We keep losing orders on heavier machine axes because our catalogue stops short of the 180 frame. Customers building indexing tables, belt lifts and robot bases want an AC servo motor with a holding brake: 2.9 kW, 18.6 N m at 1,500 rpm, 46.5 N m peak, 3,000 rpm top speed. It runs on our 380 V drive, which gives 10.3 A continuous and 25.8 A peak. The brake must hold 50 N m with the power off and release on 24 V, where we have 1.2 A to spare. They need 17-bit absolute position, with turns counted on the 3.6 V battery while the machine is off. IP67, in 40 °C air.

It has to bolt where the others bolt: 180 mm square flange, 114.3 h7 pilot 4 mm high, four 13.5 mm holes on a 200 mm circle. The shaft is 35 h6 with its tip 79 mm out, a 10 x 8 x 60 key and an M12 thread in the end. The cables exist: a six-pin MIL-DTL-5015 size 22-15 for phases, earth and brake, and a seven-pin M15 for the encoder. Belts pull 1,470 N at the middle of the shaft end, plus 490 N along it, and I want 15,000 h from the bearings at 1,500 rpm. Keep it within 245 mm behind the mounting face and 155 mm from the axis on the connector side, and inside the flange square on the other three. 20 kg at most, since fitters lift it in by hand.

We make motor components and would build 12,000 a year on our own lines. Factory cost should land near €280. Two things to live with: our lamination press drops one piece per stroke, and nobody on the line has time to shim or match parts.

## Design

## What the drive and the machine fix

Flange, shaft end, plugs and currents are given. My freedom lies behind the mounting face: 245 mm of length and a 180 mm square. The cases that size things are:

- 18.6 N m continuous and 46.5 N m peak.
- 50 N m held with no current.
- 1,470 N radial at mid-shaft with 490 N axial.
- Water at every joint.

Stations below are in mm behind the mounting face.

## Torque from a short stack

A rotor 102 mm across and 50 mm long has a volume of 0.41 litre. Rated torque then needs 18.6 / (2 × 0.00041) ≈ 23 kPa of shear at the air gap, which is reasonable for a closed motor cooled through its flange and skin.

Ten poles run in twelve slots, with one coil of 100 turns on each tooth. Two parallel paths of two coils give 0.41 Ω a phase, so rated copper loss is 3 × 10.3² × 0.41 ≈ 130 W cold. My estimate is 20 N m at 10.3 A and 47 N m at 25.8 A.

Ten poles and twelve slots cog 60 times a turn, every 6°. Two magnet rows set 3° apart cancel the main part of that.

## Options weighed

| Choice | Taken | Rejected | Why it loses |
|---|---|---|---|
| Winding | Coil on each tooth, 15 mm of end space | Distributed coils, about 30 mm an end | Adds 30 mm: about 250 mm against 245 |
| Brake position | Between rotor and rear bearing | Behind the rear bearing | Bearing span falls from 150 to about 103 mm, front load rises 12%, and the encoder hangs far from its bearing |
| Body | Extruded tube | Die casting | 2° of core draft over 102 mm is 3.6 mm a side to bore out |
| Housings | Aluminium, about 3.3 kg | Cast iron, about 8.8 kg | Total near 22.5 kg against 20 |
| Friction faces | Two | One | 25 N m at a friction of 0.30 |
| Encoder | Magnet and sensor chip | Optical disc | A glass disc and its alignment don't suit €280 |

## Keeping a 0.5 mm gap open

The banded rotor is 102.6 mm across in a 103.6 mm bore, so 0.5 mm is free all round. Flange and rear housing therefore register in the body on 171 mm spigots with 0.02 mm nominal play. At js6/JS6 that ranges from 0.005 mm tight to 0.045 mm loose.

The stator is shrunk into the body with 0.2 mm. Aluminium at 100 °C grows 0.30 mm and the stack at 110 °C grows 0.18 mm, which leaves about 0.07 mm. I estimate that this holds 500 N m, so there is no key. A seat at the top of H7 leaves 0.03 mm and about 210 N m; the stack's own tolerance has yet to be set. Shrinking swells the body's front end, so its face and spigot seat are finished afterwards.

Steps of 35, 38 and 40 mm for shaft end, seal and bearing lead to a 40 mm front bore. The front bearing carries 1,470 × 206.5 / 150 = 2,024 N. With the axial load that is about 2.1 kN equivalent:

- A 6008, rated about 17 kN, would last about 6,000 h.
- A 6208, rated about 29 kN, gives about 29,000 h, or an estimated 21,000 h with every fit at its tightest.

It is the located bearing. Inward thrust passes through the circlip and the balls to a retainer on four M3 screws, about 123 N each. The rear 6206 floats against a wave spring, and an O-ring in its seat stops creep.

## Holding 50 N m without matching parts

Twelve springs of 125 N press the lined disc at an effective radius of 55.6 mm: 1,500 × 2 × 0.0556 × 0.40 = 67 N m. At a friction of 0.30 that is 50 N m, with nothing over.

The air gap is spacer less armature less lined disc: 14.8 − 7.8 − 6.8 = 0.2 mm. Each is ground to size, so nobody picks shims. The coil takes 23 W, or 0.96 A. Hot and on 21.6 V I estimate over 2,000 N of pull across 0.25 mm against the springs' 1,500 N, and release up to a gap of 0.36 mm.

## Reading the angle behind a brake

A magnet on the shaft's end faces the chip across 0.9 mm. A steel shield lies between brake and sensor. The plays of holder, magnet, carrier and board add up to 0.13 mm off the axis, where the chip allows 0.3. Carrier screws and board pins are unevenly spaced, so each fits one way only.

## Pieces and processes

| Piece | Material | Process | What it asks of the shape |
|---|---|---|---|
| Front flange, brake housing, encoder cap | A380 | Die-cast, fits machined | Draft, cored walls, 0.5 mm stock |
| Connector base, lead lid | A380 | Die-cast | Straight draw without slides; the base is tapped |
| Stator body | 6063-T6 | Extruded, bored, milled | One section, a port in each rib |
| Laminations, 100 + 100 | M400-50A | Stamped | 0.5 mm sheet |
| Tooth insulators; encoder carrier | PBT-GF30 V0; PBT-GF30 | Injection moulded | 0.6° draft |
| Shaft | 42CrMo4 | Turned, milled, ground | Centres in both ends |
| Balance rings | Stainless 304 | Stamped, bored | Flat |
| Brake body | S235 | Forged, turned, milled | Ring pocket for the coil |
| Armature, plate; disc | S235; C45 | Stamped, ground | Flat faces |
| Brake hub | Sintered steel | Pressed, sintered | Straight profile, lands for the punches |
| Brake spacers | Stainless 303 | Turned, ground | Length sets the gap |
| Brake springs | Spring steel | Coiled | Closed ends |
| Magnet holder | Brass | Turned | Pilot and two flats |
| Bearing retainer; encoder shield | DC01; DX51D | Stamped | Flat |
| Base gasket | NBR | Moulded | Bead, web and grommet in one |
| Connection ring, encoder board | FR4 | Etched | Round outlines |

The rotor sheet, 95.6 mm over its ribs, would fit inside the stator's 103.6 mm bore. Our press drops one piece a stroke, so it gets its own strip and we accept the scrap.

Bearings, magnets, linings, brake coil, receptacles, seals and screws are bought.

## Water and leads

O-rings close both spigots, the cap and the lid. Gaskets seal both receptacles and the connector base, a lip seal closes the shaft, and bonded washers seal the brake screws.

Phase leads of 2 mm² carry about 5 A/mm². They rise through a lined slot with about 35 mm to spare, so the receptacle lifts clear for wiring. The brake leads share that receptacle with 380 V, so they are double-insulated. The encoder leads loop far enough for the cap to come 50 mm off.

## Order of assembly and service

1. Wind the stator, solder the connection ring, shrink the stator into the body and finish the front end.
2. Press the front bearing into the flange, clamp it and bolt the flange on.
3. Build the brake into its housing on the bench, with the rear bearing.
4. With the brake released, press that housing onto the finished rotor by a sleeve through the rear wall's opening, 36 mm at its narrow end.
5. Press rotor and housing into the motor together, with the front inner ring backed through the empty seal seat. Neither press loads the balls.
6. Fit circlip, seal, lid, connector, encoder and cap.

The encoder is serviced under its cap. To take the brake out, the rear bearing must first be drawn off the shaft, which is the price of its position.

## Check against the brief

| Target | Verdict |
|---|---|
| 18.6 N m at 1,500 rpm (2.9 kW), 10.3 A | To be tested, with heating in 40 °C air; estimate 20 N m |
| 46.5 N m at 25.8 A | To be tested; estimate 47 N m, a thin margin that is gone with magnets above about 85 °C; the stack must then grow |
| 3,000 rpm on 380 V | Missed cold; back EMF is about 3 × 121 = 363 V with magnets at 75 °C, so little torque is left there, and 363 × 1.06 = 385 V at 20 °C. Our drive therefore has to weaken the field near top speed, which its makers must confirm; the current this takes from torque has to be tested before release at 3,000 rpm |
| Brake 50 N m | To be tested; 67 N m at 0.40, 50 at 0.30; unless the lining proves better than 0.30, the springs must be stronger |
| Brake release on 24 V, 1.2 A | Current met, 0.96 A; release to be tested |
| 17 bits, turns on battery | To be tested; of the board's circuit, only sensor and header are drawn, and the turn counter must first be designed |
| IP67 | To be tested |
| Flange, shaft end, plugs | Met as drawn: 180 mm square, pilot 114.28 mm (h7: 114.265 to 114.3), four 13.5 mm holes on 200, plugs 22-15 and M15; the shaft is 34.99 mm (h6: 34.984 to 35) over its outer 73 mm, then 38 at the seal |
| Bearings 15,000 h | To be tested; estimate 21,000 h at the tightest fits. An outward pull adds the wave spring's 150 N; life under that, and the grease's, are still to be calculated |
| 245 mm behind the face | Met, 219.5 mm |
| 155 mm from the axis | Met, 138.3 mm to the receptacle's rim |
| Inside the flange square elsewhere | Met at nominal size, 90 mm to the ribs against 90; the tolerances of extrusion and brake housing, paint included, must run inward only |
| 20 kg | To be weighed; 11.2 fixed + 4.9 rotor + 1.0 armature and disc ≈ 17 kg, which the specification states |
| 12,000 a year, single-drop press | Single drop met, since rotor sheets have their own strip; 200 × 12,000 = 2.4 million strokes a year, line capacity to be tested |
| No shimming | Met by ground brake parts: gap 0.2 ± 0.05 mm, release estimated up to 0.36 |
| €280 | Not costed, which must come before tooling; extrusion, die castings, sintered hub and magnetic encoder serve it |

Weak spots still open:

- The spigots need true IT6 turning, which our lathes must prove.
- Lining wear eats into the 0.36 mm release limit. The widest new gap leaves 0.11 mm; how many stops that allows has to be worked out.
- The power contacts are rated 23 A, so 25.8 A must stay brief, and the drive needs a time limit for it.
- The winding has no temperature sensor, and fusing is left to the drive's cabinet. Fuses let a slow overload scorch the winding, so our drive has to add up its heating from the current, remember it through a restart and trip; before any release, that function has to be shown, and the limit has to come from the heating test in 40 °C air.
- Several screw heads sit close to walls, which hinders robot assembly.

The model below still has those screw heads close to the walls. The tightest, on the front tie screws, stand about 0.5 mm off their pockets; the room that a robot's screwdriver needs there has to be worked out.

design.py (build123d, millimetres) builds the pieces and their assembly, and ends with product, the parts list, where each made piece names the folder of its shop programs. Its other words: bodies: what moves as one, the first standing still; joins: how the copies of a body hold; joints: a tree, each at 0 in the pose drawn; after: joints that move first; flexible: thin and springy; stops: copies that meet at the end of a range; springs: their two ends; cables: drawn only; order: each copy with the way it comes from, and how far; show: about six seconds of the product at work; stands: false if it is held, hung or bolted down; mounted: what a wall, door or bench holds; in_place: wound, tied or threaded where it sits; carries: the load of its use; yearly: how many are made in a year; spec: the ratings, loads, sizes and flows of such a product; drives: what moves each axis; tools: tool points with their payload; tolerances: datums, sizes and fits that matter, by piece. Part 1 of 3:

FILE: design.py
"""AC servo motor: 180 mm flange, 2.9 kW, 1500 rpm, 380 V, with a 24 V holding brake and a 17-bit magnetic encoder.

Pieces on the motor's axis are built about their own Z, which points to the rear, with Y up.
Stations named _FROM, _TO and _AT are measured along that axis from the mounting face; heights named _TOP from the axis.
"""
import functools
import math

from build123d import *


# ---- Shop standards
STOCK = 0.5  # machining stock on the die castings
DRAFT = 1.5  # outer faces of the die castings, degrees
CORE_DRAFT = 2  # cores, ribs and bosses
PIN_DRAFT = 3  # short cores and pockets
CAST_FILLET = 0.8
PLASTIC_DRAFT = 0.6
LEAD_IN = 0.5
EDGE_BREAK = 0.3  # on the cut edges of flange and brake housing, which are drawn square
SPIGOT_PLAY = 0.1  # comes off the male diameter
REGISTER_PLAY = 0.02  # on the two body spigots, which align the bearings with the stator
STATOR_PRESS = 0.2  # shrunk on at 140 C; with the body at 100 C and the stack at 110, 0.07 is left, which holds 500 N m
ROTOR_PRESS = 0.06
BEARING_PRESS = 0.01  # k5 journals, and the front bearing's M7 seat
DRILL_POINT = 140
PITCH = {2.5: 0.45, 3: 0.5, 4: 0.7, 5: 0.8, 6: 1, 8: 1.25, 12: 1.75}
TAP_DRILL = {2.5: 2.05, 3: 2.5, 4: 3.3, 5: 4.2, 6: 5, 8: 6.8, 12: 10.2}
CLEARANCE = {2.5: 2.9, 3: 3.4, 4: 4.5, 5: 5.5, 8: 8.5}
CORD, GROOVE_W, GROOVE_DEPTH = 1.5, 2, 1.15  # static O-rings, squeezed 23%
GASKET_T, GASKET_SET = 1, 0.8  # the power receptacle's flat gasket, squeezed 20%

# ---- Front flange: 180 square, pilot 114.3 h7, four 13.5 holes on PCD 200
FRAME = 180
AXIS_HEIGHT = FRAME / 2
FLANGE_T, FLANGE_CORNER_D, FLANGE_BLEND = 18, 222, 12
PILOT_D, PILOT_H, PILOT_PLAY = 114.3, 4, 0.02
MOUNT_PCD, MOUNT_D, MOUNT_BOSS_D = 200, 13.5, 24
POCKET_DEPTH, POCKET_W, POCKET_IN, POCKET_R = 12, 22, 75.5, 6.5  # open pockets for the front tie screws
FLANGE_WALL, FLANGE_RIM, CORING_FROM, CORING_DEPTH, CORING_R, BOSS_RIB = 4, 3.5, 17, 14, 1.6, 5
PILOT_RING_BORE, SEAL_BOSS_D = 103, 73
FRONT_HUB_D, RETAINER_PCD, RETAINER_BOSS_D = 88, 91, 6
FLANGE_RIBS, WEB_T, FLANGE_RIB_TO = 8, 3.5, 17

# ---- Stator body: an extruded tube with eight ribs
BODY_FROM, BODY_TO, BODY_D = 21, 123, 177
RIB_IN, RIB_OUT, RIB_EDGE_R, RIB_ROOT_R = 35, 55, 1, 1.5
TIE_OUT, TIE_SIDE = 83, 45.5  # the axis of each rib's screw port
TIE_SCREW, TIE_L, TIE_THREAD, TIE_DRILLED, PORT_D = 8, 25, 17, 20, 5
LOCK_WASHER = (8.1, 12.7, 2)  # DIN 7980
DOWEL_D, DOWEL_L, DOWEL_OUT, DOWEL_HOLE, DOWEL_PRESS = 6, 12, 4, 6.2, 0.02
TUBE_BORE = 164.6  # as extruded
SPIGOT_D, SPIGOT_BORE, SPIGOT_L, SPIGOT_GROOVE_AT = 171, 165, 6, 1.8
BASE_AT, FLAT_TOP, FLAT_L = 90.5, 86.5, 46  # the milled seat of the connector base
LEAD_SLOT_AT, LEAD_SLOT_L, LEAD_SLOT_W, LEAD_SLOT_R = 7.5, 18, 17, 4.5  # from the base's centre
EARTH_AT, EARTH_PAD_D, EARTH_PAD_TOP = -10.5, 10, 88.2  # a bare pad left standing on the seat, for the earth screw

# ---- Stator: 12 slots, tooth-wound
SLOTS, STATOR_D, STATOR_BORE = 12, 166, 103.6
STACK_FROM, SHEET, SHEETS = 36, 0.5, 100
STACK_L = SHEET * SHEETS
STACK_TO = STACK_FROM + STACK_L
TOOTH_W, SHOE_BACK, YOKE_AT, SLOT_R = 15, 54, 74, 0.3
SLOT_OPENING, SLOT_THROAT = 3.6, 5  # the mouth narrows toward the bore, which keeps the wedge in
PEG_AT, PEG, PEG_L, PEG_PLAY = 80.2, (2, 4), 4, 0.08  # behind each tooth, where the flux is least
PAPER_T, PAPER_PLAY, PAPER_OUT, FLAP_L = 0.25, 0.03, 3, 5  # the slot paper stands 3 out of the stack, as creepage to earth
PAPER_L, FOLD_R = STACK_L + 2 * PAPER_OUT, 1.5 * PAPER_T
WEDGE_FROM, WEDGE_KNEE, WEDGE_TO, WEDGE_HEAD = 53.6, 55.6, 75.4, 4.4  # along the slot's middle
SADDLE_H, SADDLE_R, CHEEK_H, CHEEK_T, CHEEK_GAP = 4.5, 1.5, 15, 1.8, 0.4
COIL_FROM, COIL_TO, COIL_BORE_W, COIL_BUILD = 54.4, 73.6, 15.7, 8
COIL_GAP = 1.8  # half the winding needle's lane
WIRE_D, TAIL_AT, TAIL_SIDE = 0.95, 64, 5
RING_D, RING_BORE, BOARD_T, TAIL_HOLE, PHASE_HOLE = 164, 108, 1.6, 1.3, 2.3
RING_AT = STACK_TO + CHEEK_H
PHASE_TOP, PHASE_SIDE = 77.5, 8

# ---- Rotor: 10 poles in two rows
POLES, ROWS, STAGGER = 10, 2, 3
CORE_D, ROTOR_D, ROTOR_BORE = 94, 102, 45
LIGHTENING_PCD, LIGHTENING_D = 69, 12
COUNTER_HOLE_D = 12.4  # the hole opposite the keyway is larger, to balance what the two inner keys leave empty
ROTOR_KEY_L, ROTOR_KEYWAY_W = 45, 10.1
LOCATOR_W, LOCATOR_H = 1.6, 0.8
MAGNET_EDGE, BOND = 1.6, 0.03
MAGNET_L = STACK_L / ROWS
BAND_T, BALANCE_T = 0.3, 2
BALANCE_PCD, BALANCE_HOLES, BALANCE_HOLE = 86, 20, 8  # putty in half of them corrects 55 g mm a ring

# ---- Bearings and shaft seal
FRONT_BEARING, FRONT_BEARING_AT = (40, 80, 18), 8  # 6208, located; clearance C3, since both rings are pressed
REAR_BEARING, REAR_BEARING_AT = (30, 62, 16), 159  # 6206, floating
FRONT_BEARING_TO = FRONT_BEARING_AT + FRONT_BEARING[2]
REAR_BEARING_TO = REAR_BEARING_AT + REAR_BEARING[2]
SEAT_PLAY = 0.02  # H7
SHOULDER_BORE, SEAL_STOP_BORE, SEAL_STOP_T = 71, 56, 2.5
SEAL = (38, 62, 7)
SEAL_TO = SEAL[2] - PILOT_H
RETAINER_D, RETAINER_T, RETAINER_SCREW, RETAINER_THREAD, RETAINER_DRILLED = 100, 2.5, 3, 8.5, 10
RETAINER_NIP = 0.2  # the hub ends short of the narrowest bearing, so that the retainer clamps its outer ring
FRONT_HUB_TO = FRONT_BEARING_TO - RETAINER_NIP
CREEP_GROOVE_AT, CREEP_GROOVE_DEPTH = 166, 1.28  # an O-ring, squeezed 15%, keeps the floating outer ring from creeping
FRONT_CLIP_GROOVE, HUB_CLIP_GROOVE, CLIP_T, CLIP_SLOT = 37.5, 34, 1.75, 1.85  # DIN 471 40 and 36
WAVE_SPRING, WAVE_GAP, WAVES = (51, 61, 0.5), 2, 4

# ---- Shaft: 35 h6 x 79 with a DIN 6885 key 10 x 8
SHAFT_D, SHAFT_OUT, SHAFT_USABLE, SHAFT_PLAY = 35, 79, 73, 0.01
KEY_W, KEY_H, KEY_L, KEYWAY_DEPTH, KEYWAY_L, KEY_HOLE_AT, KEY_HOLE = 10, 8, 60, 5, 66, 16, 3
KEY_PRESS = 0.02
KEY_ANGLE = 171
END_SCREW, END_THREAD, END_DRILLED = 12, 25, 31
FRONT_CENTRE_D, REAR_CENTRE_D = 14, 9  # 60 degree centres
COLLAR_D, MID_D, HUB_SEAT_D, STUB_D, SHAFT_TO = 49, 39, 36, 16, 185
HUB_FROM, HUB_L, HUB_AF, HUB_CORNER_R, HUB_KEY_L, HUB_KEYWAY = 114, 22, 46, 11, 20, 3.3
HUB_LEAD_IN, HUB_LAND, HUB_FLOAT = 0.8, 0.2, 0.15
HUB_TO = HUB_FROM + HUB_L

# ---- Brake housing
LUG_TO, HOUSING_TO, HOUSING_EDGE_R = 133, 178, 1.5
SCALLOP_R, SCALLOP_BLEND = 10, 3
LUG_RIM, LUG_RECESS, LUG_BOSS_D = 2.5, 2.5, 11
HOUSING_WALL, DOME_D, PAD_D, PAD_AT = 4, 156, 86, 184
REAR_HUB_D, FLOOR_AT = 70, 183
REAR_WALL_BORE = 37  # lets the press sleeve through to the rear bearing's inner ring
REAR_WALL_FROM = REAR_BEARING_TO + WAVE_GAP
CAP_BORE, CARRIER_SEAT, CAP_SPIGOT_L, CAP_GROOVE_AT = 60, 52, 5.5, 1.5
HOUSING_RIBS, HOUSING_RIB_FROM, LAND_FROM, LAND_W = 6, 165, 153, 6
BRAKE_BOSS_D, BRAKE_WELL_D, BRAKE_WELL_AT, DOWEL_BOSS_D = 19, 11.5, 166.5, 8
CAP_BOSS_D, CAP_BOSS_FROM = 6, 171.5
LID_AT, LID_W, LID_SEAT_TOP, LID_SCREW_PITCH = 142, 27, 92.5, 20
LID_H, LID_EAR_H, LID_SCOOP_D, LID_CORNER_R, LID_BEVEL = 7, 4.2, 8.6, 1.5, 1.5
LID_ROOM_D, LID_ROOM_H, LID_RING, WINDOW_D = 16, 4, 19, 17.6

# ---- Brake: spring-applied, 50 N m
BRAKE_D, BRAKE_BORE, BRAKE_FROM, BRAKE_TO = 141, 58, 131, 157
BRAKE_L = BRAKE_TO - BRAKE_FROM
BRAKE_PCD, BRAKE_STATIONS = 129, 18
BRAKE_DOWEL_D, BRAKE_DOWEL_L, BRAKE_DOWEL_HOLE = 4, 10, 4.1
POLE_IN, POLE_OUT, COIL_DEPTH, POCKET_FLOOR_R, COIL_PLAY, COIL_SUNK = 78, 118, 19, 1, 0.15, 0.5
SOCKET, SOCKET_TOP, SOCKET_PLAY, TAIL_SLOT_L = (6, 9, 14), 80, 0.1, 18.5  # the coil's tails lie in an open slot, and their socket stands under the lid
SOCKET_AT = BRAKE_FROM + TAIL_SLOT_L - SOCKET[0] / 2
LEAD_PLUG, LEAD_PLUG_IN, LEAD_PITCH = (4, 7, 14), 8, 3
SPRING_D, SPRING_WIRE, SPRING_COILS, SPRING_FREE, SPRING_POCKET, SPRING_DEPTH = 8, 1.5, 7, 22.9, 8.4, 18
AIR_GAP, ARMATURE_D, ARMATURE_T, PLATE_T, PLATE_D, PLATE_BORE = 0.2, 138, 7.8, 3.8, 146, 88
DISC_D, LINING_BORE, LINING_T, DISC_T, DISC_PLAY = 120, 102, 2, 2.8, 0.25
SPACER_D, SPACER_BORE, SPACER_PLAY = 8, 5.3, 0.3
BRAKE_SCREW, BRAKE_THREAD, BRAKE_DRILLED, SEAL_WASHER_T = 5, 12, 15, 1
ARMATURE_FROM = BRAKE_FROM - AIR_GAP - ARMATURE_T
DISC_FROM = ARMATURE_FROM - DISC_T - 2 * LINING_T
PLATE_FROM = DISC_FROM - PLATE_T
SPACER_L = BRAKE_FROM - DISC_FROM
SPRING_L = SPRING_DEPTH + AIR_GAP

# ---- Encoder
HOLDER_D, HOLDER_L, HOLDER_AF, HOLDER_FLAT_L, HOLDER_SCREW, HOLDER_STUD = 15, 10, 13, 6, 6, 14
HOLDER_THREAD, HOLDER_DRILLED = 16, 20
HOLDER_SEAT_D, HOLDER_SEAT_L, HOLDER_PILOT_L = 8, 5, 4
# The plays of holder, magnet, carrier and board add up to 0.13 off the axis; the sensor allows 0.3.
TARGET_D, TARGET_T = 10, 2.5
SHIELD_T, SHIELD_BORE, SHIELD_PLAY = 1, 20, 0.4
CARRIER_PCD, CARRIER_SCREW, CARRIER_WALL, CARRIER_PLAY = 42, 2.5, 2, 0.4
CRUSH_RIBS, CRUSH_RIB_R, CRUSH_RIB_L, CRUSH = 6, 0.6, 5, 0.04  # they take up the moulding's scatter, and centre the carrier in its seat
GATE_FLAT = 0.5  # on the carrier's side, so that the gate's vestige stays clear of the seat
POST_PCD, POST_D, POST_PILOT = 39, 6, 2.3
PIN_D, PIN_HOLE, PIN_POST_D = 2, 2.1, 3.4
CARRIER_FROM = FLOOR_AT + SHIELD_T
ENCODER_AT, ENCODER_D, ENCODER_HOLE = 197, 48, 3.2
HEADER_AT, HEADER, SENSOR = 11, (12, 4.25, 4.2), (4.4, 5, 1.1)
PLUG_OUT, PLUG_WAYS, PLUG_PITCH, PLUG_GRIP = 2.8, 7, 1.25, 0.04

# ---- Encoder cap and its receptacle
CAP_D, CAP_TO, CAP_EDGE_R, CAP_FLANGE_D, CAP_FLANGE_TO, CAP_SCREW_PCD = 67, 219.5, 2, 85, 192, 76
CAP_END_T, CAP_PAD_D, CAP_CONE = 2.5, 7, 4
TURRET_L, TURRET_W, TURRET_TOP, TURRET_FLARE = 22, 23.5, 45.7, 7
TURRET_AT = CAP_TO - TURRET_L / 2
TURRET_BORE = 15
SIGNAL_FLANGE, SIGNAL_FLANGE_T, SIGNAL_PITCH, SIGNAL_BARREL_D, SIGNAL_BARREL_L = 22, 2.2, 16.5, 15, 6.4
SIGNAL_GASKET_T, SIGNAL_GASKET_SET = 0.5, 0.4
SIGNAL_BACK_D, SIGNAL_BACK_L, SIGNAL_CUP_L, SIGNAL_PIN_PCD = 13, 5, 3, 6.4

# ---- Connector base and power receptacle: MIL-DTL-5015 shell 22
BASE_W, BASE_TOP, BASE_H, BASE_CORNER_R, BASE_DRAFT = 44.4, 114.5, 27, 5, 2.7
BASE_FROM = BASE_TOP - BASE_H
FOOT_H = BASE_FROM - FLAT_TOP
BASE_FLOOR, BASE_OPENING, BASE_PILLAR_R, BASE_LIP, BASE_SEAT_W = 3.3, 36, 3.8, 1.3, 37.2
BASE_SCREW_PITCH, BASE_GASKET, PILLAR_CORE_D, PILLAR_CORE_L = (15, 25.4), (43, 36.4), 5, 15
FOOT_D, FOOT_PLAY, COLLAR_T, COLLAR_L = 6.5, 0.3, 1, 3.2  # the base's feet and the gasket's grommet
BEAD_W, BEAD_T, BEAD_CORNER, GASKET_WEB = 1.6, 1.25, 12.1, 0.8  # only the bead is squeezed, with 500 N, so the screws seat the feet
LUG_T, LUG_REACH, LUG_H, LUG_BARREL_D, EARTH_PLAY = 0.8, 6.3, 8, 3.8, 1.2
EARTH_WASHER = (4.3, 8, 0.5)  # DIN 6798 A
POWER_FLANGE, POWER_FLANGE_T, POWER_PITCH, POWER_BARREL_D, POWER_BARREL_L = 41, 4, 31.75, 34.9, 19
POWER_BACK_D, POWER_BACK_L, POWER_CUP_L, POWER_PIN_PCD = 31, 7, 1, 15
POWER_AT = BASE_TOP + GASKET_SET

LABEL_AT, LABEL_L, LABEL_ARC, LABEL_T, LABEL_CORNER = 72.5, 37, 14, 0.2, 2.5

ON_FLOOR = (Align.CENTER, Align.CENTER, Align.MIN)
HANGING = (Align.CENTER, Align.CENTER, Align.MAX)


def lean(depth, angle):
    """How far a drafted wall moves over a depth."""
    return depth * math.tan(math.radians(angle))


def polar(radius, angle):
    return radius * math.cos(math.radians(angle)), radius * math.sin(math.radians(angle))


def spun(point, angle):
    c, s = polar(1, angle)
    return point[0] * c - point[1] * s, point[0] * s + point[1] * c


def circle_of(pcd, count, start=0):
    return [polar(pcd / 2, start + 360 * k / count) for k in range(count)]


def corners_of(length, width=None):
    return [(i * length / 2, j * (width or length) / 2) for i, j in ((1, 1), (-1, 1), (-1, -1), (1, -1))]


# ---- Hole patterns
QUARTERS = (0, 90, 180, 270)
TIES = [spun((-TIE_OUT, TIE_SIDE), a) for a in QUARTERS]  # every second rib carries a screw at each end
FREE_PORTS = [spun((-TIE_SIDE, TIE_OUT), a) for a in QUARTERS]
DOWEL_AT = FREE_PORTS[0]
POCKET_AT = (-POCKET_IN - POCKET_W / 2, (RIB_IN + RIB_OUT) / 2)
MOUNT_HOLES = circle_of(MOUNT_PCD, 4, 45)
CAP_SCREWS = circle_of(CAP_SCREW_PCD, 4, 45)
RETAINER_SCREWS = circle_of(RETAINER_PCD, 4, 180 / FLANGE_RIBS)
# Carrier screws and board pins are unevenly spaced, so that carrier and board each fit one way only.
CARRIER_SCREWS = [polar(CARRIER_PCD / 2, a) for a in (90, 210, 340)]
PIN_ANGLES = (120, 305)
BOARD_PINS = [polar(CARRIER_PCD / 2, a) for a in PIN_ANGLES]
POSTS = circle_of(POST_PCD, 3, 30)
STATIONS = circle_of(BRAKE_PCD, BRAKE_STATIONS)
SPACERS, BRAKE_SCREWS = STATIONS[0::6], STATIONS[3::6]
SPRINGS = [p for k, p in enumerate(STATIONS) if k % 3]
BRAKE_DOWEL_AT = (0, -BRAKE_PCD / 2)
BALANCE_SPOTS = circle_of(BALANCE_PCD, BALANCE_HOLES, 180 / BALANCE_HOLES)
LIGHTENING = [(p, COUNTER_HOLE_D if k == POLES // 2 else LIGHTENING_D) for k, p in enumerate(circle_of(LIGHTENING_PCD, POLES))]
TEETH = [90 + 360 * k / SLOTS for k in range(SLOTS)]
HALF_PITCH = 180 / SLOTS
TAILS = [[spun((TAIL_AT, side), a) for side in (-TAIL_SIDE, TAIL_SIDE)] for a in TEETH]
PHASE_PADS = [(side, PHASE_TOP) for side in (0, -PHASE_SIDE, PHASE_SIDE)]  # U, V, W
POWER_PINS = circle_of(POWER_PIN_PCD, 5) + [(0, 0)]  # brake plus, U, W, V, earth, brake minus
SIGNAL_PINS = circle_of(SIGNAL_PIN_PCD, 6) + [(0, 0)]


def outline(corners, plane=Plane.XY):
    """A sketch through corners; a third number rounds that corner."""
    with BuildSketch(plane) as sketch:
        with BuildLine():
            Polyline([c[:2] for c in corners], close=True)
        make_face()
        for c in corners:
            if len(c) > 2:
                fillet(sketch.vertices().sort_by_distance((c[0], c[1], 0))[0], c[2])
    return sketch.sketch


def half_section(corners):
    """A sketch through (radius, z) corners, to be revolved about Z."""
    return outline(corners, Plane.XZ)


def on_top(height, station):
    """A level plane on top of an axial piece, its X along the motor's axis."""
    return Plane(origin=(0, height, station), x_dir=(0, 0, 1), z_dir=(0, 1, 0))


def bore(d, depth, thread=None, thread_depth=0):
    """A drilled hole from z = 0 down, with its point and, if it is tapped, its thread."""
    mouth = [(thread / 2, 0), (thread / 2, -thread_depth), (d / 2, -thread_depth)] if thread else [(d / 2, 0)]
    with BuildPart() as hole:
        revolve(half_section([(0, 0), *mouth, (d / 2, -depth), (0, -depth - lean(d / 2, 90 - DRILL_POINT / 2))]), Axis.Z)
    return hole.part


def tapped(thread, thread_depth, depth):
    return bore(TAP_DRILL[thread], depth, thread, thread_depth)


def from_front(points, station):
    """Places for holes that enter a face that looks to the front."""
    return [Location((x, y, station), (180, 0, 0)) for x, y in points]


def from_rear(points, station):
    return [Location((x, y, station)) for x, y in points]


def ribbed_outline(station, inset=0):
    """The body's section, which the flange and the brake housing continue; inset is what their draft has taken off."""
    tube, flat = BODY_D / 2 - inset, FRAME / 2 - inset
    with BuildSketch(Plane.XY.offset(station)) as sketch:
        Circle(tube)
        with GridLocations(RIB_IN + RIB_OUT, 0, 2, 1):
            Rectangle(RIB_OUT - RIB_IN - 2 * inset, 2 * flat)
        with GridLocations(0, RIB_IN + RIB_OUT, 1, 2):
            Rectangle(2 * flat, RIB_OUT - RIB_IN - 2 * inset)
        fillet([v for v in sketch.vertices() if abs(math.hypot(v.X, v.Y) - tube) < 0.01 and min(abs(v.X), abs(v.Y)) > 1], RIB_ROOT_R + inset)
        fillet([v for v in sketch.vertices() if max(abs(v.X), abs(v.Y)) > flat - 0.01], RIB_EDGE_R - inset)
    return sketch.sketch


def scalloped_outline(station, d, scallop_r, inset=0):
    """A circle with a scallop behind each rib, as room for screw and key."""
    with BuildSketch(Plane.XY.offset(station)) as sketch:
        Circle(d / 2 - inset)
        with Locations(*TIES, *FREE_PORTS):
            Circle(scallop_r + inset, mode=Mode.SUBTRACT)
        fillet([v for v in sketch.vertices() if min(abs(v.X), abs(v.Y)) > 1 and abs(math.hypot(v.X, v.Y) - d / 2 + inset) < 0.01], SCALLOP_BLEND - inset)
    return sketch.sketch


def spigot_cut(d, play, root, way, length, groove_at):
    """What the lathe takes off round a spigot: shoulder, O-ring groove and lead-in."""
    r, far = (d - play) / 2, FRAME
    low = d / 2 - GROOVE_DEPTH
    steps = [(far, 0), (r, 0), (r, groove_at), (low, groove_at), (low, groove_at + GROOVE_W), (r, groove_at + GROOVE_W), (r, length - LEAD_IN), (r - 2 * LEAD_IN, length + LEAD_IN), (far, length + LEAD_IN)]
    return half_section([(radius, root + way * z) for radius, z in steps])


# ======== Housings

@functools.cache
def flange_casting():
    """The front flange as it leaves the die, which parts at the back of the plate."""
    seat, seal, hub, spigot_to, hub_to = FRONT_BEARING[1] / 2, SEAL[1] / 2, FRONT_HUB_D / 2, BODY_FROM + SPIGOT_L, FRONT_HUB_TO + STOCK
    with BuildPart() as casting:
        with BuildSketch(Plane.XY.offset(FLANGE_T)) as plate:
            Rectangle(FRAME, FRAME)
            Circle(FLANGE_CORNER_D / 2, mode=Mode.INTERSECT)
            fillet(plate.vertices(), FLANGE_BLEND)
        extrude(amount=-FLANGE_T - STOCK, taper=DRAFT)
        loft([ribbed_outline(FLANGE_T), ribbed_outline(BODY_FROM + STOCK, lean(BODY_FROM + STOCK - FLANGE_T, PIN_DRAFT))], ruled=True)
        Cylinder(SPIGOT_BORE / 2 + 1, FRAME, mode=Mode.SUBTRACT)
        # the web, from the seal's boss over the pilot and the spigot to the bearing hub
        revolve(half_section([
            (seal - 0.3, -PILOT_H), (SEAL_BOSS_D / 2, -PILOT_H, 1), (SEAL_BOSS_D / 2 + 0.4, 0, 1.5), (PILOT_RING_BORE / 2 - 0.4, 0, 1.5), (PILOT_RING_BORE / 2, -PILOT_H, 1),
            (PILOT_D / 2 + 0.3, -PILOT_H), (PILOT_D / 2 + 0.6, -STOCK), (SPIGOT_BORE / 2 + 2, -STOCK), (SPIGOT_BORE / 2 + 2, BODY_FROM + STOCK),
            (SPIGOT_D / 2 + 0.6, BODY_FROM + STOCK), (SPIGOT_D / 2 + 0.3, spigot_to), (SPIGOT_BORE / 2, spigot_to),
            (SPIGOT_BORE / 2 - lean(spigot_to - FLANGE_WALL, CORE_DRAFT), FLANGE_WALL, 1.5), (hub + lean(hub_to - FLANGE_WALL, CORE_DRAFT), FLANGE_WALL, 1.5), (hub, hub_to),
            (seat - 0.3, hub_to), (seat - 1, FRONT_BEARING_AT + STOCK), (SHOULDER_BORE / 2 - 0.3, FRONT_BEARING_AT + STOCK), (SHOULDER_BORE / 2 - 0.6, SEAL_TO + SEAL_STOP_T + STOCK),
            (SEAL_STOP_BORE / 2 - 0.3, SEAL_TO + SEAL_STOP_T + STOCK), (SEAL_STOP_BORE / 2 - 0.6, SEAL_TO - STOCK), (seal - 0.7, SEAL_TO - STOCK)]), Axis.Z)
        # radial ribs between hub and rim
        with BuildSketch(Plane.XY.offset(FLANGE_WALL - 1)):
            with PolarLocations((hub + SPIGOT_BORE / 2) / 2, FLANGE_RIBS, 180 / FLANGE_RIBS):
                Rectangle(SPIGOT_BORE / 2 - hub + 4, WEB_T + 1)
        extrude(amount=FLANGE_RIB_TO - FLANGE_WALL + 1, taper=PIN_DRAFT)
        fillet([e for e in casting.edges(Select.NEW) if e.center().Z < FLANGE_RIB_TO - 0.1], CAST_FILLET)
        # bosses for the bearing retainer's screws
        with BuildSketch(Plane.XY.offset(hub_to)):
            with Locations(*RETAINER_SCREWS):
                Circle(RETAINER_BOSS_D / 2)
        extrude(amount=FLANGE_WALL - 1 - hub_to, taper=-DRAFT)
        # screw pockets, open to the side
        with BuildSketch(Plane.XY.offset(-STOCK)):
            with PolarLocations(0, 4):
                with Locations(POCKET_AT):
                    RectangleRounded(POCKET_W, POCKET_W, POCKET_R)
        extrude(amount=POCKET_DEPTH + STOCK, taper=PIN_DRAFT, mode=Mode.SUBTRACT)
        # the corners are cored out round their bosses
        with BuildSketch(Plane.XY.offset(-STOCK)):
            Rectangle(FRAME - 2 * FLANGE_RIM, FRAME - 2 * FLANGE_RIM)
            Circle(FLANGE_CORNER_D / 2 - FLANGE_RIM, mode=Mode.INTERSECT)
            Circle(SPIGOT_BORE / 2 + FLANGE_RIM - 1.5, mode=Mode.SUBTRACT)
            with Locations(*MOUNT_HOLES):
                Circle(MOUNT_BOSS_D / 2, mode=Mode.SUBTRACT)
            with PolarLocations(0, 4):
                Rectangle(FRAME, 2 * CORING_FROM, mode=Mode.SUBTRACT)
                Rectangle(FLANGE_CORNER_D, BOSS_RIB, rotation=45, mode=Mode.SUBTRACT)
                with Locations(POCKET_AT):
                    RectangleRounded(POCKET_W + 6, POCKET_W + 6, POCKET_R + 3, mode=Mode.SUBTRACT)
                with Locations((-POCKET_IN, RIB_OUT + BOSS_RIB)):  # a rib from each boss to its pocket
                    Rectangle(BOSS_RIB, 3 * BOSS_RIB, mode=Mode.SUBTRACT)
            offset(amount=-CORING_R, kind=Kind.INTERSECTION)
            offset(amount=CORING_R)
        extrude(amount=CORING_DEPTH + STOCK, taper=CORE_DRAFT, mode=Mode.SUBTRACT)
        fillet(casting.edges().filter_by_position(Axis.Z, CORING_DEPTH - 0.01, CORING_DEPTH + 0.01).filter_by(Plane.XY), CAST_FILLET)
        with BuildSketch(Plane.XY.offset(-STOCK)):
            with Locations(*MOUNT_HOLES):
                Circle(MOUNT_D / 2 - 0.25)
        extrude(amount=FLANGE_T + STOCK, taper=CORE_DRAFT, mode=Mode.SUBTRACT)
        with BuildSketch(Plane.XY.offset(POCKET_DEPTH)):
            with Locations(*TIES):
                Circle(CLEARANCE[TIE_SCREW] / 2 - 0.25)
        extrude(amount=BODY_FROM + STOCK - POCKET_DEPTH, taper=PIN_DRAFT, mode=Mode.SUBTRACT)
    return casting.part


FRONT_SEAT_D = FRONT_BEARING[1] - BEARING_PRESS
DOWEL_DEPTH = DOWEL_OUT + 0.5


def make_front_flange():
    seat, seal, pilot = FRONT_SEAT_D / 2, SEAL[1] / 2, (PILOT_D - PILOT_PLAY) / 2
    with BuildPart() as flange:
        add(flange_casting())
        # mounting face and pilot
        revolve(half_section([(FRAME, 0), (pilot, 0), (pilot, LEAD_IN - PILOT_H), (pilot - 2 * LEAD_IN, -PILOT_H - LEAD_IN), (FRAME, -PILOT_H - LEAD_IN)]), Axis.Z, mode=Mode.SUBTRACT)
        revolve(spigot_cut(SPIGOT_D, REGISTER_PLAY, BODY_FROM, 1, SPIGOT_L, SPIGOT_GROOVE_AT), Axis.Z, mode=Mode.SUBTRACT)
        # seal seat, bearing seat and the hub's end
        revolve(half_section([
            (0, -PILOT_H - LEAD_IN), (seal + 2 * LEAD_IN, -PILOT_H - LEAD_IN), (seal, LEAD_IN - PILOT_H), (seal, SEAL_TO), (SEAL_STOP_BORE / 2, SEAL_TO), (SEAL_STOP_BORE / 2, SEAL_TO + SEAL_STOP_T),
            (SHOULDER_BORE / 2, SEAL_TO + SEAL_STOP_T), (SHOULDER_BORE / 2, FRONT_BEARING_AT), (seat, FRONT_BEARING_AT), (seat, FRONT_HUB_TO - LEAD_IN),
            (seat + LEAD_IN, FRONT_HUB_TO), (RETAINER_D / 2 + 1, FRONT_HUB_TO), (RETAINER_D / 2 + 1, FRONT_HUB_TO + 1), (0, FRONT_HUB_TO + 1)]), Axis.Z, mode=Mode.SUBTRACT)
        with Locations(*from_rear(RETAINER_SCREWS, FRONT_HUB_TO)):
            add(tapped(RETAINER_SCREW, RETAINER_THREAD, RETAINER_DRILLED), mode=Mode.SUBTRACT)
        with Locations(*MOUNT_HOLES):
            Hole(MOUNT_D / 2)
        with Locations(*TIES):
            Hole(CLEARANCE[TIE_SCREW] / 2)
        with Locations(*from_rear([DOWEL_AT], BODY_FROM)):
            add(bore(DOWEL_HOLE, DOWEL_DEPTH), mode=Mode.SUBTRACT)
    return flange.part


def make_bearing_retainer():
    """Clamps the front bearing's outer ring on its shoulder."""
    with BuildPart() as retainer:
        with BuildSketch():
            Circle(RETAINER_D / 2)
            Circle(SHOULDER_BORE / 2, mode=Mode.SUBTRACT)
            with Locations(*RETAINER_SCREWS):
                Circle(CLEARANCE[RETAINER_SCREW] / 2, mode=Mode.SUBTRACT)
        extrude(amount=RETAINER_T)
    return retainer.part


def body_section():
    """The extrusion, with a screw port in each rib."""
    with BuildSketch(Plane.XY.offset(BODY_FROM)) as sketch:
        add(ribbed_outline(0))
        Circle(TUBE_BORE / 2, mode=Mode.SUBTRACT)
        with Locations(*TIES, *FREE_PORTS):
            Circle(PORT_D / 2, mode=Mode.SUBTRACT)
    return sketch.sketch


COUNTERBORE_L = SPIGOT_L + 0.5
STATOR_SEAT_D = STATOR_D - STATOR_PRESS  # shrink fit
DOWEL_SEAT_D, DOWEL_SEAT_L = DOWEL_D - DOWEL_PRESS, DOWEL_L - DOWEL_OUT


def make_stator_body():
    mouth, seat = SPIGOT_D / 2, STATOR_SEAT_D / 2
    with BuildPart() as body:
        extrude(body_section(), amount=BODY_TO - BODY_FROM)
        # both spigot seats, and the stator's seat with its shoulder
        revolve(half_section([
            (0, BODY_FROM), (mouth + LEAD_IN, BODY_FROM), (mouth, BODY_FROM + 2 * LEAD_IN), (mouth, BODY_FROM + COUNTERBORE_L), (TUBE_BORE / 2 - 1, BODY_FROM + COUNTERBORE_L),
            (TUBE_BORE / 2 - 1, STACK_FROM), (seat, STACK_FROM), (seat, BODY_TO - COUNTERBORE_L - LEAD_IN), (seat + LEAD_IN, BODY_TO - COUNTERBORE_L), (mouth, BODY_TO - COUNTERBORE_L),
            (mouth, BODY_TO - 2 * LEAD_IN), (mouth + LEAD_IN, BODY_TO), (0, BODY_TO)]), Axis.Z, mode=Mode.SUBTRACT)
        with Locations(*from_front(TIES, BODY_FROM), *from_rear(TIES, BODY_TO)):
            Cylinder(TIE_SCREW / 2, TIE_THREAD, align=HANGING, mode=Mode.SUBTRACT)
            Cylinder(TAP_DRILL[TIE_SCREW] / 2, TIE_DRILLED, align=HANGING, mode=Mode.SUBTRACT)
        with Locations(*from_front([DOWEL_AT], BODY_FROM), *from_rear([DOWEL_AT], BODY_TO)):
            Cylinder(DOWEL_SEAT_D / 2, 2 * DOWEL_SEAT_L, mode=Mode.SUBTRACT)
        # seat of the connector base with the earth pad, lead slot and tapped holes
        with BuildSketch(on_top(FLAT_TOP, BASE_AT)):
            Rectangle(FLAT_L, BASE_W)
            with Locations((EARTH_AT, 0)):
                Circle(EARTH_PAD_D / 2, mode=Mode.SUBTRACT)
        extrude(amount=FRAME / 2 - FLAT_TOP, mode=Mode.SUBTRACT)
        with Locations(on_top(EARTH_PAD_TOP, BASE_AT + EARTH_AT)):
            Cylinder(EARTH_PAD_D, FRAME / 2 - EARTH_PAD_TOP, align=ON_FLOOR, mode=Mode.SUBTRACT)
            Hole(4 / 2, 10)
        with BuildSketch(on_top(FLAT_TOP, BASE_AT)):
            with Locations((LEAD_SLOT_AT, 0)):
                RectangleRounded(LEAD_SLOT_L, LEAD_SLOT_W, LEAD_SLOT_R)
            with Locations(*corners_of(*BASE_SCREW_PITCH)):
                Circle(3 / 2)
        extrude(amount=-10, mode=Mode.SUBTRACT)
    return body.part


HOUSING_PARTING = BODY_TO - STOCK
LID_BOSS_FROM = SPIGOT_BORE / 2 + 1.5


def lid_window():
    """What the die's slide opens under the lid: the way to the brake's plug."""
    with BuildPart() as window:
        with BuildSketch(on_top(LID_SEAT_TOP, LID_AT)):
            Circle(WINDOW_D / 2)
        extrude(amount=-14, taper=PIN_DRAFT)
    return window.part


@functools.cache
def housing_room():
    """The hollow of the brake housing, before hub, ribs and bosses go in."""
    mouth, crown = BODY_TO - SPIGOT_L, FLOOR_AT - HOUSING_WALL
    rim = SPIGOT_BORE / 2
    with BuildPart() as room:
        loft([scalloped_outline(station, SPIGOT_BORE, SCALLOP_R + HOUSING_WALL, lean(station - mouth, DRAFT)) for station in (mouth, crown)], ruled=True)
        revolve(half_section([(0, mouth), (rim + 1, mouth), (rim + 1, HOUSING_TO - 10), (DOME_D / 2 - 3, HOUSING_TO - HOUSING_WALL + 0.5, 4), (PAD_D / 2, crown), (0, crown)]), Axis.Z, mode=Mode.INTERSECT)
    return room.part


@functools.cache
def lug_cores():
    """Recesses in the lugs' faces, and the cores of the dowel and screw holes."""
    with BuildPart() as cores:
        with BuildSketch(Plane.XY.offset(HOUSING_PARTING)):
            with GridLocations(RIB_IN + RIB_OUT, 0, 2, 1):
                Rectangle(RIB_OUT - RIB_IN - 2 * LUG_RIM, FRAME - 2 * LUG_RIM)
            with GridLocations(0, RIB_IN + RIB_OUT, 1, 2):
                Rectangle(FRAME - 2 * LUG_RIM, RIB_OUT - RIB_IN - 2 * LUG_RIM)
            Circle(SPIGOT_D / 2 + 1.2, mode=Mode.SUBTRACT)
            with Locations(DOWEL_AT):
                Circle(DOWEL_D / 2 + 1.6, mode=Mode.SUBTRACT)
                Rectangle(DOWEL_D, 2 * DOWEL_D, align=(Align.CENTER, Align.MIN), mode=Mode.SUBTRACT)
            with PolarLocations(0, 4):  # solid under each screw's head
                with Locations(TIES[0]):
                    Circle(LUG_BOSS_D / 2, mode=Mode.SUBTRACT)
                    Rectangle(LUG_BOSS_D, RIB_OUT - RIB_IN, align=(Align.MAX, Align.CENTER), mode=Mode.SUBTRACT)
            offset(amount=-1, kind=Kind.INTERSECTION)
            offset(amount=1)
        extrude(amount=LUG_RECESS + STOCK, taper=2 * PIN_DRAFT)
        with BuildSketch(Plane.XY.offset(HOUSING_PARTING)):
            with Locations(DOWEL_AT):
                Circle(DOWEL_HOLE / 2 - 0.25)
        extrude(amount=DOWEL_DEPTH + STOCK, taper=2 * PIN_DRAFT)
        with BuildSketch(Plane.XY.offset(HOUSING_PARTING)):
            with Locations(*TIES):
                Circle(CLEARANCE[TIE_SCREW] / 2 - 0.25)
        extrude(amount=LUG_TO - HOUSING_PARTING, taper=PIN_DRAFT)
    return cores.part


@functools.cache
def housing_casting():
    """The brake housing as it leaves the die, which parts at the face toward the body."""
    mouth, crown, spigot_to = BODY_TO - SPIGOT_L, FLOOR_AT - HOUSING_WALL, PAD_AT + CAP_SPIGOT_L
    seat, hub = REAR_BEARING[1] / 2, REAR_HUB_D / 2
    with BuildPart() as casting:
        loft([scalloped_outline(station, BODY_D, SCALLOP_R, lean(station - HOUSING_PARTING, DRAFT)) for station in (LUG_TO, HOUSING_TO)], ruled=True)
        fillet(casting.faces().sort_by(Axis.Z)[-1].edges(), HOUSING_EDGE_R)
        loft([ribbed_outline(station, lean(station - HOUSING_PARTING, DRAFT)) for station in (HOUSING_PARTING, LUG_TO)], ruled=True)
        revolve(half_section([(0, mouth), (SPIGOT_D / 2 + 0.3, mouth), (SPIGOT_D / 2 + 0.6, HOUSING_PARTING), (0, HOUSING_PARTING)]), Axis.Z)
        # the domed end with the cap's pad and spigot
        revolve(half_section([
            (0, HOUSING_TO), (DOME_D / 2, HOUSING_TO), (PAD_D / 2 + 0.2, FLOOR_AT), (PAD_D / 2, PAD_AT + STOCK), (CAP_BORE / 2 + 0.6, PAD_AT + STOCK), (CAP_BORE / 2 + 0.3, spigot_to),
            (CARRIER_SEAT / 2 - 0.3, spigot_to), (CARRIER_SEAT / 2 - 0.7, FLOOR_AT + STOCK), (0, FLOOR_AT + STOCK)]), Axis.Z)
        with BuildSketch(on_top(LID_BOSS_FROM, LID_AT)):
            RectangleRounded(LID_W + 0.8, LID_W + 0.8, LID_CORNER_R + 0.4)
        extrude(amount=LID_SEAT_TOP - LID_BOSS_FROM, taper=PIN_DRAFT)
        fillet(casting.edges(Select.NEW), CAST_FILLET)
        add(housing_room(), mode=Mode.SUBTRACT)
        add(lid_window(), mode=Mode.SUBTRACT)
        # bearing hub, ribs, the lands that centre the brake, and bosses
        revolve(half_section([(0, REAR_BEARING_AT - 1), (hub, REAR_BEARING_AT - 1, 1), (hub + lean(crown - REAR_BEARING_AT, CORE_DRAFT), crown, 1), (hub + 4, crown), (hub + 4, crown + 1), (0, crown + 1)]), Axis.Z)
        with BuildPart(mode=Mode.PRIVATE) as ribs:
            with BuildSketch(Plane.XY.offset(crown + 1)):
                with PolarLocations((hub + SPIGOT_BORE / 2) / 2, HOUSING_RIBS):
                    Rectangle(SPIGOT_BORE / 2 - hub + 4, WEB_T + 1)
            extrude(amount=HOUSING_RIB_FROM - crown - 1, taper=PIN_DRAFT)
            with BuildSketch(Plane.XY.offset(crown)):
                with PolarLocations(BRAKE_D / 2 + 6.2, HOUSING_RIBS):
                    RectangleRounded(15, LAND_W + 1.4, 2)
            extrude(amount=LAND_FROM - crown, taper=CORE_DRAFT)
            with BuildSketch(Plane.XY.offset(crown)):
                with Locations(*BRAKE_SCREWS):
                    Circle(BRAKE_BOSS_D / 2 + 0.6)
            extrude(amount=BRAKE_TO - STOCK - crown, taper=PIN_DRAFT)
            with BuildSketch(Plane.XY.offset(BRAKE_TO - STOCK)):
                with Locations(BRAKE_DOWEL_AT):
                    Circle(DOWEL_BOSS_D / 2)
            extrude(amount=crown - BRAKE_TO, taper=-DRAFT)
            with BuildSketch(Plane.XY.offset(crown + 1)):
                with Locations(*CAP_SCREWS):
                    Circle(CAP_BOSS_D / 2 + 0.5)
            extrude(amount=CAP_BOSS_FROM - crown - 1, taper=PIN_DRAFT)
            revolve(half_section([(0, mouth), (SPIGOT_BORE / 2, mouth), (SPIGOT_BORE / 2, HOUSING_TO - 7), (DOME_D / 2 - 2, HOUSING_TO - 1), (PAD_D / 2, crown + 2), (0, crown + 2)]), Axis.Z, mode=Mode.INTERSECT)
        add(ribs.part)
        revolve(half_section([
            (0, REAR_BEARING_AT - 1), (seat - 0.25, REAR_BEARING_AT - 1), (seat - 0.9, REAR_WALL_FROM - STOCK), (REAR_WALL_BORE / 2, REAR_WALL_FROM - STOCK),
            (REAR_WALL_BORE / 2 - 0.5, FLOOR_AT + STOCK), (0, FLOOR_AT + STOCK)]), Axis.Z, mode=Mode.SUBTRACT)
        add(lug_cores(), mode=Mode.SUBTRACT)
        with Locations(*from_rear(BRAKE_SCREWS, BRAKE_WELL_AT)):
            Cone(BRAKE_WELL_D / 2, BRAKE_WELL_D / 2 + lean(FLOOR_AT - BRAKE_WELL_AT, PIN_DRAFT), FLOOR_AT - BRAKE_WELL_AT, align=ON_FLOOR, mode=Mode.SUBTRACT)
            Cone(CLEARANCE[BRAKE_SCREW] / 2 + 0.6, CLEARANCE[BRAKE_SCREW] / 2, 11, align=HANGING, mode=Mode.SUBTRACT)
    return casting.part


REAR_SEAT_D, BRAKE_SEAT_D = REAR_BEARING[1] + SEAT_PLAY, BRAKE_D + SPIGOT_PLAY
BRAKE_FACE_BORE = BRAKE_PCD - BRAKE_BOSS_D - 1
CAP_THREAD, CAP_DRILLED, LID_THREAD, LID_DRILLED = 7.5, 9.5, 6.5, 8


def make_brake_housing():
    seat, spigot_to = REAR_SEAT_D / 2, PAD_AT + CAP_SPIGOT_L
    with BuildPart() as housing:
        add(housing_casting())
        revolve(spigot_cut(SPIGOT_D, REGISTER_PLAY, BODY_TO, -1, SPIGOT_L, SPIGOT_GROOVE_AT), Axis.Z, mode=Mode.SUBTRACT)
        revolve(spigot_cut(CAP_BORE, SPIGOT_PLAY, PAD_AT, 1, CAP_SPIGOT_L, CAP_GROOVE_AT), Axis.Z, mode=Mode.SUBTRACT)
        # the brake's seat on lands and bosses
        revolve(half_section([(BRAKE_FACE_BORE / 2, LAND_FROM - LEAD_IN), (BRAKE_SEAT_D / 2 + 2 * LEAD_IN, LAND_FROM - LEAD_IN), (BRAKE_SEAT_D / 2, LAND_FROM + LEAD_IN), (BRAKE_SEAT_D / 2, BRAKE_TO), (BRAKE_FACE_BORE / 2, BRAKE_TO)]), Axis.Z, mode=Mode.SUBTRACT)
        with Locations(*from_front([BRAKE_DOWEL_AT], BRAKE_TO)):
            add(bore(BRAKE_DOWEL_HOLE, DOWEL_DEPTH), mode=Mode.SUBTRACT)
        # bearing seat with its O-ring groove, and the seat of the encoder's carrier
        with Locations((0, 0, CREEP_GROOVE_AT)):
            Cylinder(REAR_BEARING[1] / 2 + CREEP_GROOVE_DEPTH, GROOVE_W, align=ON_FLOOR, mode=Mode.SUBTRACT)
        revolve(half_section([(0, REAR_BEARING_AT - 1 - LEAD_IN), (seat + 2 * LEAD_IN, REAR_BEARING_AT - 1 - LEAD_IN), (seat, REAR_BEARING_AT - 1 + LEAD_IN), (seat, REAR_WALL_FROM), (0, REAR_WALL_FROM)]), Axis.Z, mode=Mode.SUBTRACT)
        revolve(half_section([(0, FLOOR_AT), (CARRIER_SEAT / 2, FLOOR_AT), (CARRIER_SEAT / 2, spigot_to - LEAD_IN), (CARRIER_SEAT / 2 + 2 * LEAD_IN, spigot_to + LEAD_IN), (0, spigot_to + LEAD_IN)]), Axis.Z, mode=Mode.SUBTRACT)
        with Locations(*from_rear(TIES, LUG_TO)):
            Hole(CLEARANCE[TIE_SCREW] / 2, LUG_TO - HOUSING_PARTING)
        with Locations(*from_front([DOWEL_AT], BODY_TO)):
            add(bore(DOWEL_HOLE, DOWEL_DEPTH), mode=Mode.SUBTRACT)
        with Locations(*from_rear(CAP_SCREWS, PAD_AT)):
            add(tapped(3, CAP_THREAD, CAP_DRILLED), mode=Mode.SUBTRACT)
        with Locations(*from_rear(CARRIER_SCREWS, FLOOR_AT)):
            Hole(CARRIER_SCREW / 2, FLOOR_AT - REAR_BEARING_TO)
        with Locations(on_top(LID_SEAT_TOP, LID_AT)):
            with Locations(*corners_of(LID_SCREW_PITCH)):
                add(tapped(2.5, LID_THREAD, LID_DRILLED), mode=Mode.SUBTRACT)
    return housing.part


CAP_PARTING = PAD_AT - STOCK
CAP_SEAT_L = CAP_SPIGOT_L + 1
TURRET_THREAD, TURRET_DRILLED = 6.5, 8


@functools.cache
def cap_room():
    mouth = CAP_BORE / 2 - 0.3
    with BuildPart() as room:
        revolve(half_section([(0, CAP_PARTING), (mouth, CAP_PARTING), (mouth - lean(CAP_TO - CAP_END_T - CAP_PARTING, CORE_DRAFT), CAP_TO - CAP_END_T, 1.5), (0, CAP_TO - CAP_END_T)]), Axis.Z)
    return room.part


def turret_bore():
    with BuildPart() as core:
        with BuildSketch(on_top(TURRET_TOP, TURRET_AT)):
            Circle(TURRET_BORE / 2)
        extrude(amount=CAP_BORE / 2 - 4 - TURRET_TOP, taper=PIN_DRAFT)
    return core.part


@functools.cache
def cap_casting():
    """The encoder cap as it leaves the die; a slide forms the receptacle's turret."""
    rim, wall, foot = CAP_FLANGE_D / 2, CAP_D / 2, CAP_BORE / 2 - 4
    back, flare, nose = CAP_FLANGE_TO - 0.2, lean(TURRET_TOP - foot, TURRET_FLARE), lean(TURRET_TOP - foot, CORE_DRAFT)
    with BuildPart() as casting:
        revolve(half_section([
            (0, CAP_PARTING), (rim, CAP_PARTING), (rim - lean(back - CAP_PARTING, CORE_DRAFT), back - lean(rim - wall, CAP_CONE), 0.5), (wall, back, 0.8),
            (wall - lean(CAP_TO - back, CORE_DRAFT), CAP_TO, CAP_EDGE_R), (0, CAP_TO)]), Axis.Z)
        for height, grow, side in ((foot, nose, flare), (TURRET_TOP, 0, 0)):
            with BuildSketch(on_top(height, CAP_TO)):
                RectangleRounded(TURRET_L + grow, TURRET_W + 2 * side, 1.2, align=(Align.MAX, Align.CENTER))
        loft(ruled=True)
        with BuildSketch(Plane.XY.offset(CAP_FLANGE_TO - 1.5)):
            with Locations(*CAP_SCREWS):
                Circle(CAP_PAD_D / 2)
        extrude(amount=1.5, taper=10)
        add(cap_room(), mode=Mode.SUBTRACT)
        add(turret_bore(), mode=Mode.SUBTRACT)
    return casting.part

def make_encoder_cap():
    seat = CAP_BORE / 2
    with BuildPart() as cap:
        add(cap_casting())
        revolve(half_section([(0, CAP_PARTING - 1), (FRAME / 2, CAP_PARTING - 1), (FRAME / 2, PAD_AT), (seat + LEAD_IN, PAD_AT), (seat, PAD_AT + 2 * LEAD_IN), (seat, PAD_AT + CAP_SEAT_L), (0, PAD_AT + CAP_SEAT_L)]), Axis.Z, mode=Mode.SUBTRACT)
        with Locations(*from_rear(CAP_SCREWS, CAP_FLANGE_TO)):
            Hole(CLEARANCE[3] / 2, CAP_FLANGE_TO - CAP_PARTING)
        with Locations(on_top(TURRET_TOP, TURRET_AT)):
            with Locations(*corners_of(SIGNAL_PITCH)):
                add(tapped(2.5, TURRET_THREAD, TURRET_DRILLED), mode=Mode.SUBTRACT)
    return cap.part


POWER_THREAD, POWER_DRILLED = 7, 9


def base_saddle():
    """The underside of the connector base: a flat seat between two lips that follow the body, 0.5 clear of it."""
    half = BASE_SEAT_W / 2
    return outline([(-BASE_W / 2, -BASE_LIP), (-half, 0), (half, 0), (BASE_W / 2, -BASE_LIP)], Plane.YZ)


def earth_window():
    """Room round the body's earth pad and its lug."""
    width = EARTH_PAD_D + EARTH_PLAY
    length = EARTH_PAD_D / 2 + LUG_REACH + LUG_BARREL_D / 2 + EARTH_PLAY
    with BuildSketch() as sketch:
        with Locations((EARTH_AT, (length - width) / 2)):
            SlotOverall(length, width, rotation=90)
    return sketch.sketch


@functools.cache
def base_casting():
    with BuildPart() as casting:
        with BuildSketch(Plane.XY.offset(-BASE_LIP)):
            RectangleRounded(BASE_W, BASE_W, BASE_CORNER_R)
        extrude(amount=BASE_H + BASE_LIP, taper=BASE_DRAFT)
        fillet(casting.faces().sort_by(Axis.Z)[-1].edges(), 0.5)
        extrude(base_saddle(), amount=BASE_W, both=True, mode=Mode.SUBTRACT)
        with BuildSketch(Plane.XY.offset(BASE_H)) as room:
            Rectangle(BASE_OPENING, BASE_OPENING)
            with Locations(*corners_of(POWER_PITCH + 2 * BASE_PILLAR_R)):
                RectangleRounded(4 * BASE_PILLAR_R, 4 * BASE_PILLAR_R, BASE_PILLAR_R, mode=Mode.SUBTRACT)
            fillet([v for v in room.vertices() if max(abs(v.X), abs(v.Y)) > BASE_OPENING / 2 - 0.01], 1.5)
        extrude(amount=BASE_FLOOR - BASE_H, taper=CORE_DRAFT, mode=Mode.SUBTRACT)
        fillet(casting.edges().filter_by_position(Axis.Z, BASE_FLOOR - 0.01, BASE_FLOOR + 0.01), 0.5)
        with BuildSketch(Plane.XY.offset(BASE_FLOOR)):
            with Locations((LEAD_SLOT_AT, 0)):
                RectangleRounded(LEAD_SLOT_L + 0.6, LEAD_SLOT_W + 0.6, LEAD_SLOT_R)
            add(earth_window())
        extrude(amount=-BASE_FLOOR, taper=5, mode=Mode.SUBTRACT)
        with BuildSketch():  # four bare feet stand on the body: they limit the gasket's squeeze and earth the base
            with Locations(*corners_of(*BASE_SCREW_PITCH)):
                Circle(FOOT_D / 2)
        extrude(amount=-FOOT_H, taper=2 * PIN_DRAFT)
        with BuildSketch():  # the pillars are cored from below
            with Locations(*corners_of(POWER_PITCH)):
                Circle(PILLAR_CORE_D / 2)
        extrude(amount=PILLAR_CORE_L, taper=PIN_DRAFT, mode=Mode.SUBTRACT)
    return casting.part


def make_connector_base():
    with BuildPart() as base:
        add(base_casting())
        with Locations(*from_rear(corners_of(POWER_PITCH), BASE_H)):
            add(tapped(3, POWER_THREAD, POWER_DRILLED), mode=Mode.SUBTRACT)
        with Locations(*corners_of(*BASE_SCREW_PITCH)):
            Hole(CLEARANCE[3] / 2, BASE_FLOOR)
    return base.part


def lid_hollows():
    """The room for the brake's leads and the groove for the O-ring."""
    room, ring = LID_ROOM_D / 2, (LID_RING + CORD) / 2
    with BuildPart() as hollows:
        revolve(half_section([(0, 0), (room, 0), (room - lean(LID_ROOM_H, 5), LID_ROOM_H, 0.5), (0, LID_ROOM_H)]), Axis.Z)
        revolve(half_section([(ring - 1.1, 0), (ring + 1.1, 0), (ring + 0.95, GROOVE_DEPTH), (ring - 0.95, GROOVE_DEPTH)]), Axis.Z)
    return hollows.part


def make_lead_lid():
    with BuildPart() as lid:
        with BuildSketch():
            RectangleRounded(LID_W, LID_W, LID_CORNER_R)
        extrude(amount=LID_H, taper=PIN_DRAFT)
        with BuildSketch(Plane.XY.offset(LID_H)):
            with Locations(*corners_of(LID_SCREW_PITCH + LID_SCOOP_D)):
                RectangleRounded(2 * LID_SCOOP_D, 2 * LID_SCOOP_D, LID_SCOOP_D / 2)
        extrude(amount=LID_EAR_H - LID_H, taper=15, mode=Mode.SUBTRACT)
        chamfer(lid.faces().sort_by(Axis.Z)[-1].edges().sort_by(SortBy.LENGTH)[-4:], LID_BEVEL)
        add(lid_hollows(), mode=Mode.SUBTRACT)
        with BuildSketch(Plane.XY.offset(LID_EAR_H)):
            with Locations(*corners_of(LID_SCREW_PITCH)):
                Circle(CLEARANCE[2.5] / 2 + 0.2)
        extrude(amount=-LID_EAR_H, taper=4, mode=Mode.SUBTRACT)
    return lid.part


def lead_slot(inset):
    with BuildSketch() as sketch:
        with Locations((LEAD_SLOT_AT, 0)):
            RectangleRounded(LEAD_SLOT_L - 2 * inset, LEAD_SLOT_W - 2 * inset, LEAD_SLOT_R - inset)
    return sketch.sketch


def make_base_gasket():
    """A narrow bead seals the base; a thin web ties it to the grommet that lines the lead slot."""
    with BuildPart() as gasket:
        with BuildSketch() as rim:
            Rectangle(*BASE_GASKET)
            chamfer(rim.vertices(), BEAD_CORNER)
            fillet(rim.vertices(), 2 * BEAD_W)
        extrude(amount=BEAD_T / 2, both=True)
        with BuildSketch(Plane.XY.offset(GASKET_WEB / 2)):
            offset(rim.sketch, -BEAD_W)
        hollow = extrude(amount=BEAD_T, mode=Mode.SUBTRACT)
        mirror(hollow, Plane.XY, mode=Mode.SUBTRACT)
        with BuildSketch():
            add(earth_window())
            with Locations(*corners_of(*BASE_SCREW_PITCH)):
                Circle((FOOT_D + FOOT_PLAY) / 2)
        extrude(amount=BEAD_T, both=True, mode=Mode.SUBTRACT)
        extrude(lead_slot(0.05), amount=COLLAR_L, both=True)
        extrude(lead_slot(COLLAR_T), amount=COLLAR_L, both=True, mode=Mode.SUBTRACT)
    return gasket.part


# ======== Stator

def beside_middle(along, gap):
    """How far from a tooth's axis a line lies that runs a gap short of the slot's middle."""
    return lean(along, HALF_PITCH) - gap / math.cos(math.radians(HALF_PITCH))


def across_slot(half):
    """The corners on one tooth, as they lie on the next."""
    return [(*spun((c[0], -c[1]), 2 * HALF_PITCH), *c[2:]) for c in reversed(half)]


def slot_corners():
    """One slot, between the tooth on X and the next; it opens into the bore."""
    mouth = [spun((along, -SLOT_OPENING / 2), HALF_PITCH) for along in (STATOR_BORE / 2 - 2, STATOR_BORE / 2 + SLOT_R)]
    half = [*mouth, (SHOE_BACK, beside_middle(SHOE_BACK, SLOT_THROAT / 2), SLOT_R), (SHOE_BACK, TOOTH_W / 2, SLOT_R), (YOKE_AT, TOOTH_W / 2, SLOT_R)]
    return [*half, (YOKE_AT, beside_middle(YOKE_AT, 0), SLOT_R), *across_slot(half)]


def peg_hole_corners():
    return [(PEG_AT + u, v, SLOT_R) for u, v in corners_of(*PEG)]


def make_stator_lamination():
    """Twelve teeth in one ring, for needle winding, where some makers dovetail twelve segments"""
    with BuildPart() as lamination:
        with BuildSketch():
            Circle(STATOR_D / 2)
            Circle(STATOR_BORE / 2, mode=Mode.SUBTRACT)
            with PolarLocations(0, SLOTS):
                add(outline(slot_corners()), mode=Mode.SUBTRACT)
                add(outline(peg_hole_corners()), mode=Mode.SUBTRACT)
        extrude(amount=SHEET)
    return lamination.part


def liner_folds():
    """The paper's middle line: round shoe, tooth and yoke on both sides of a slot, with a flap up each coil's flank."""
    off = PAPER_PLAY + PAPER_T / 2
    shoe, side, yoke = SHOE_BACK + off, TOOTH_W / 2 + off, YOKE_AT - off
    flap = [(along, beside_middle(along, COIL_GAP - off)) for along in (shoe + FLAP_L, shoe)]
    half = [*flap, (shoe, side), (yoke, side)]
    return [*half, (yoke, beside_middle(yoke, 0)), *across_slot(half)]


def wedge_folds():
    """A head that closes the slot's mouth, and two leaves that part the coils; X runs along the slot's middle."""
    leaf = COIL_GAP - 2 * PAPER_PLAY - 1.5 * PAPER_T
    half = [(WEDGE_TO, leaf), (WEDGE_KNEE, leaf), (WEDGE_FROM, WEDGE_HEAD / 2)]
    return [*half, *[(u, -v) for u, v in reversed(half)]]


def folded_paper(folds):
    """A strip of slot paper, creased along the stack."""
    with BuildPart() as paper:
        with BuildSketch():
            with BuildLine():
                FilletPolyline(folds, radius=FOLD_R)
            trace(line_width=PAPER_T)
        extrude(amount=PAPER_L / 2, both=True)
    return paper.part


def make_slot_liner():
    return folded_paper(liner_folds())


def make_slot_wedge():
    return folded_paper(wedge_folds())
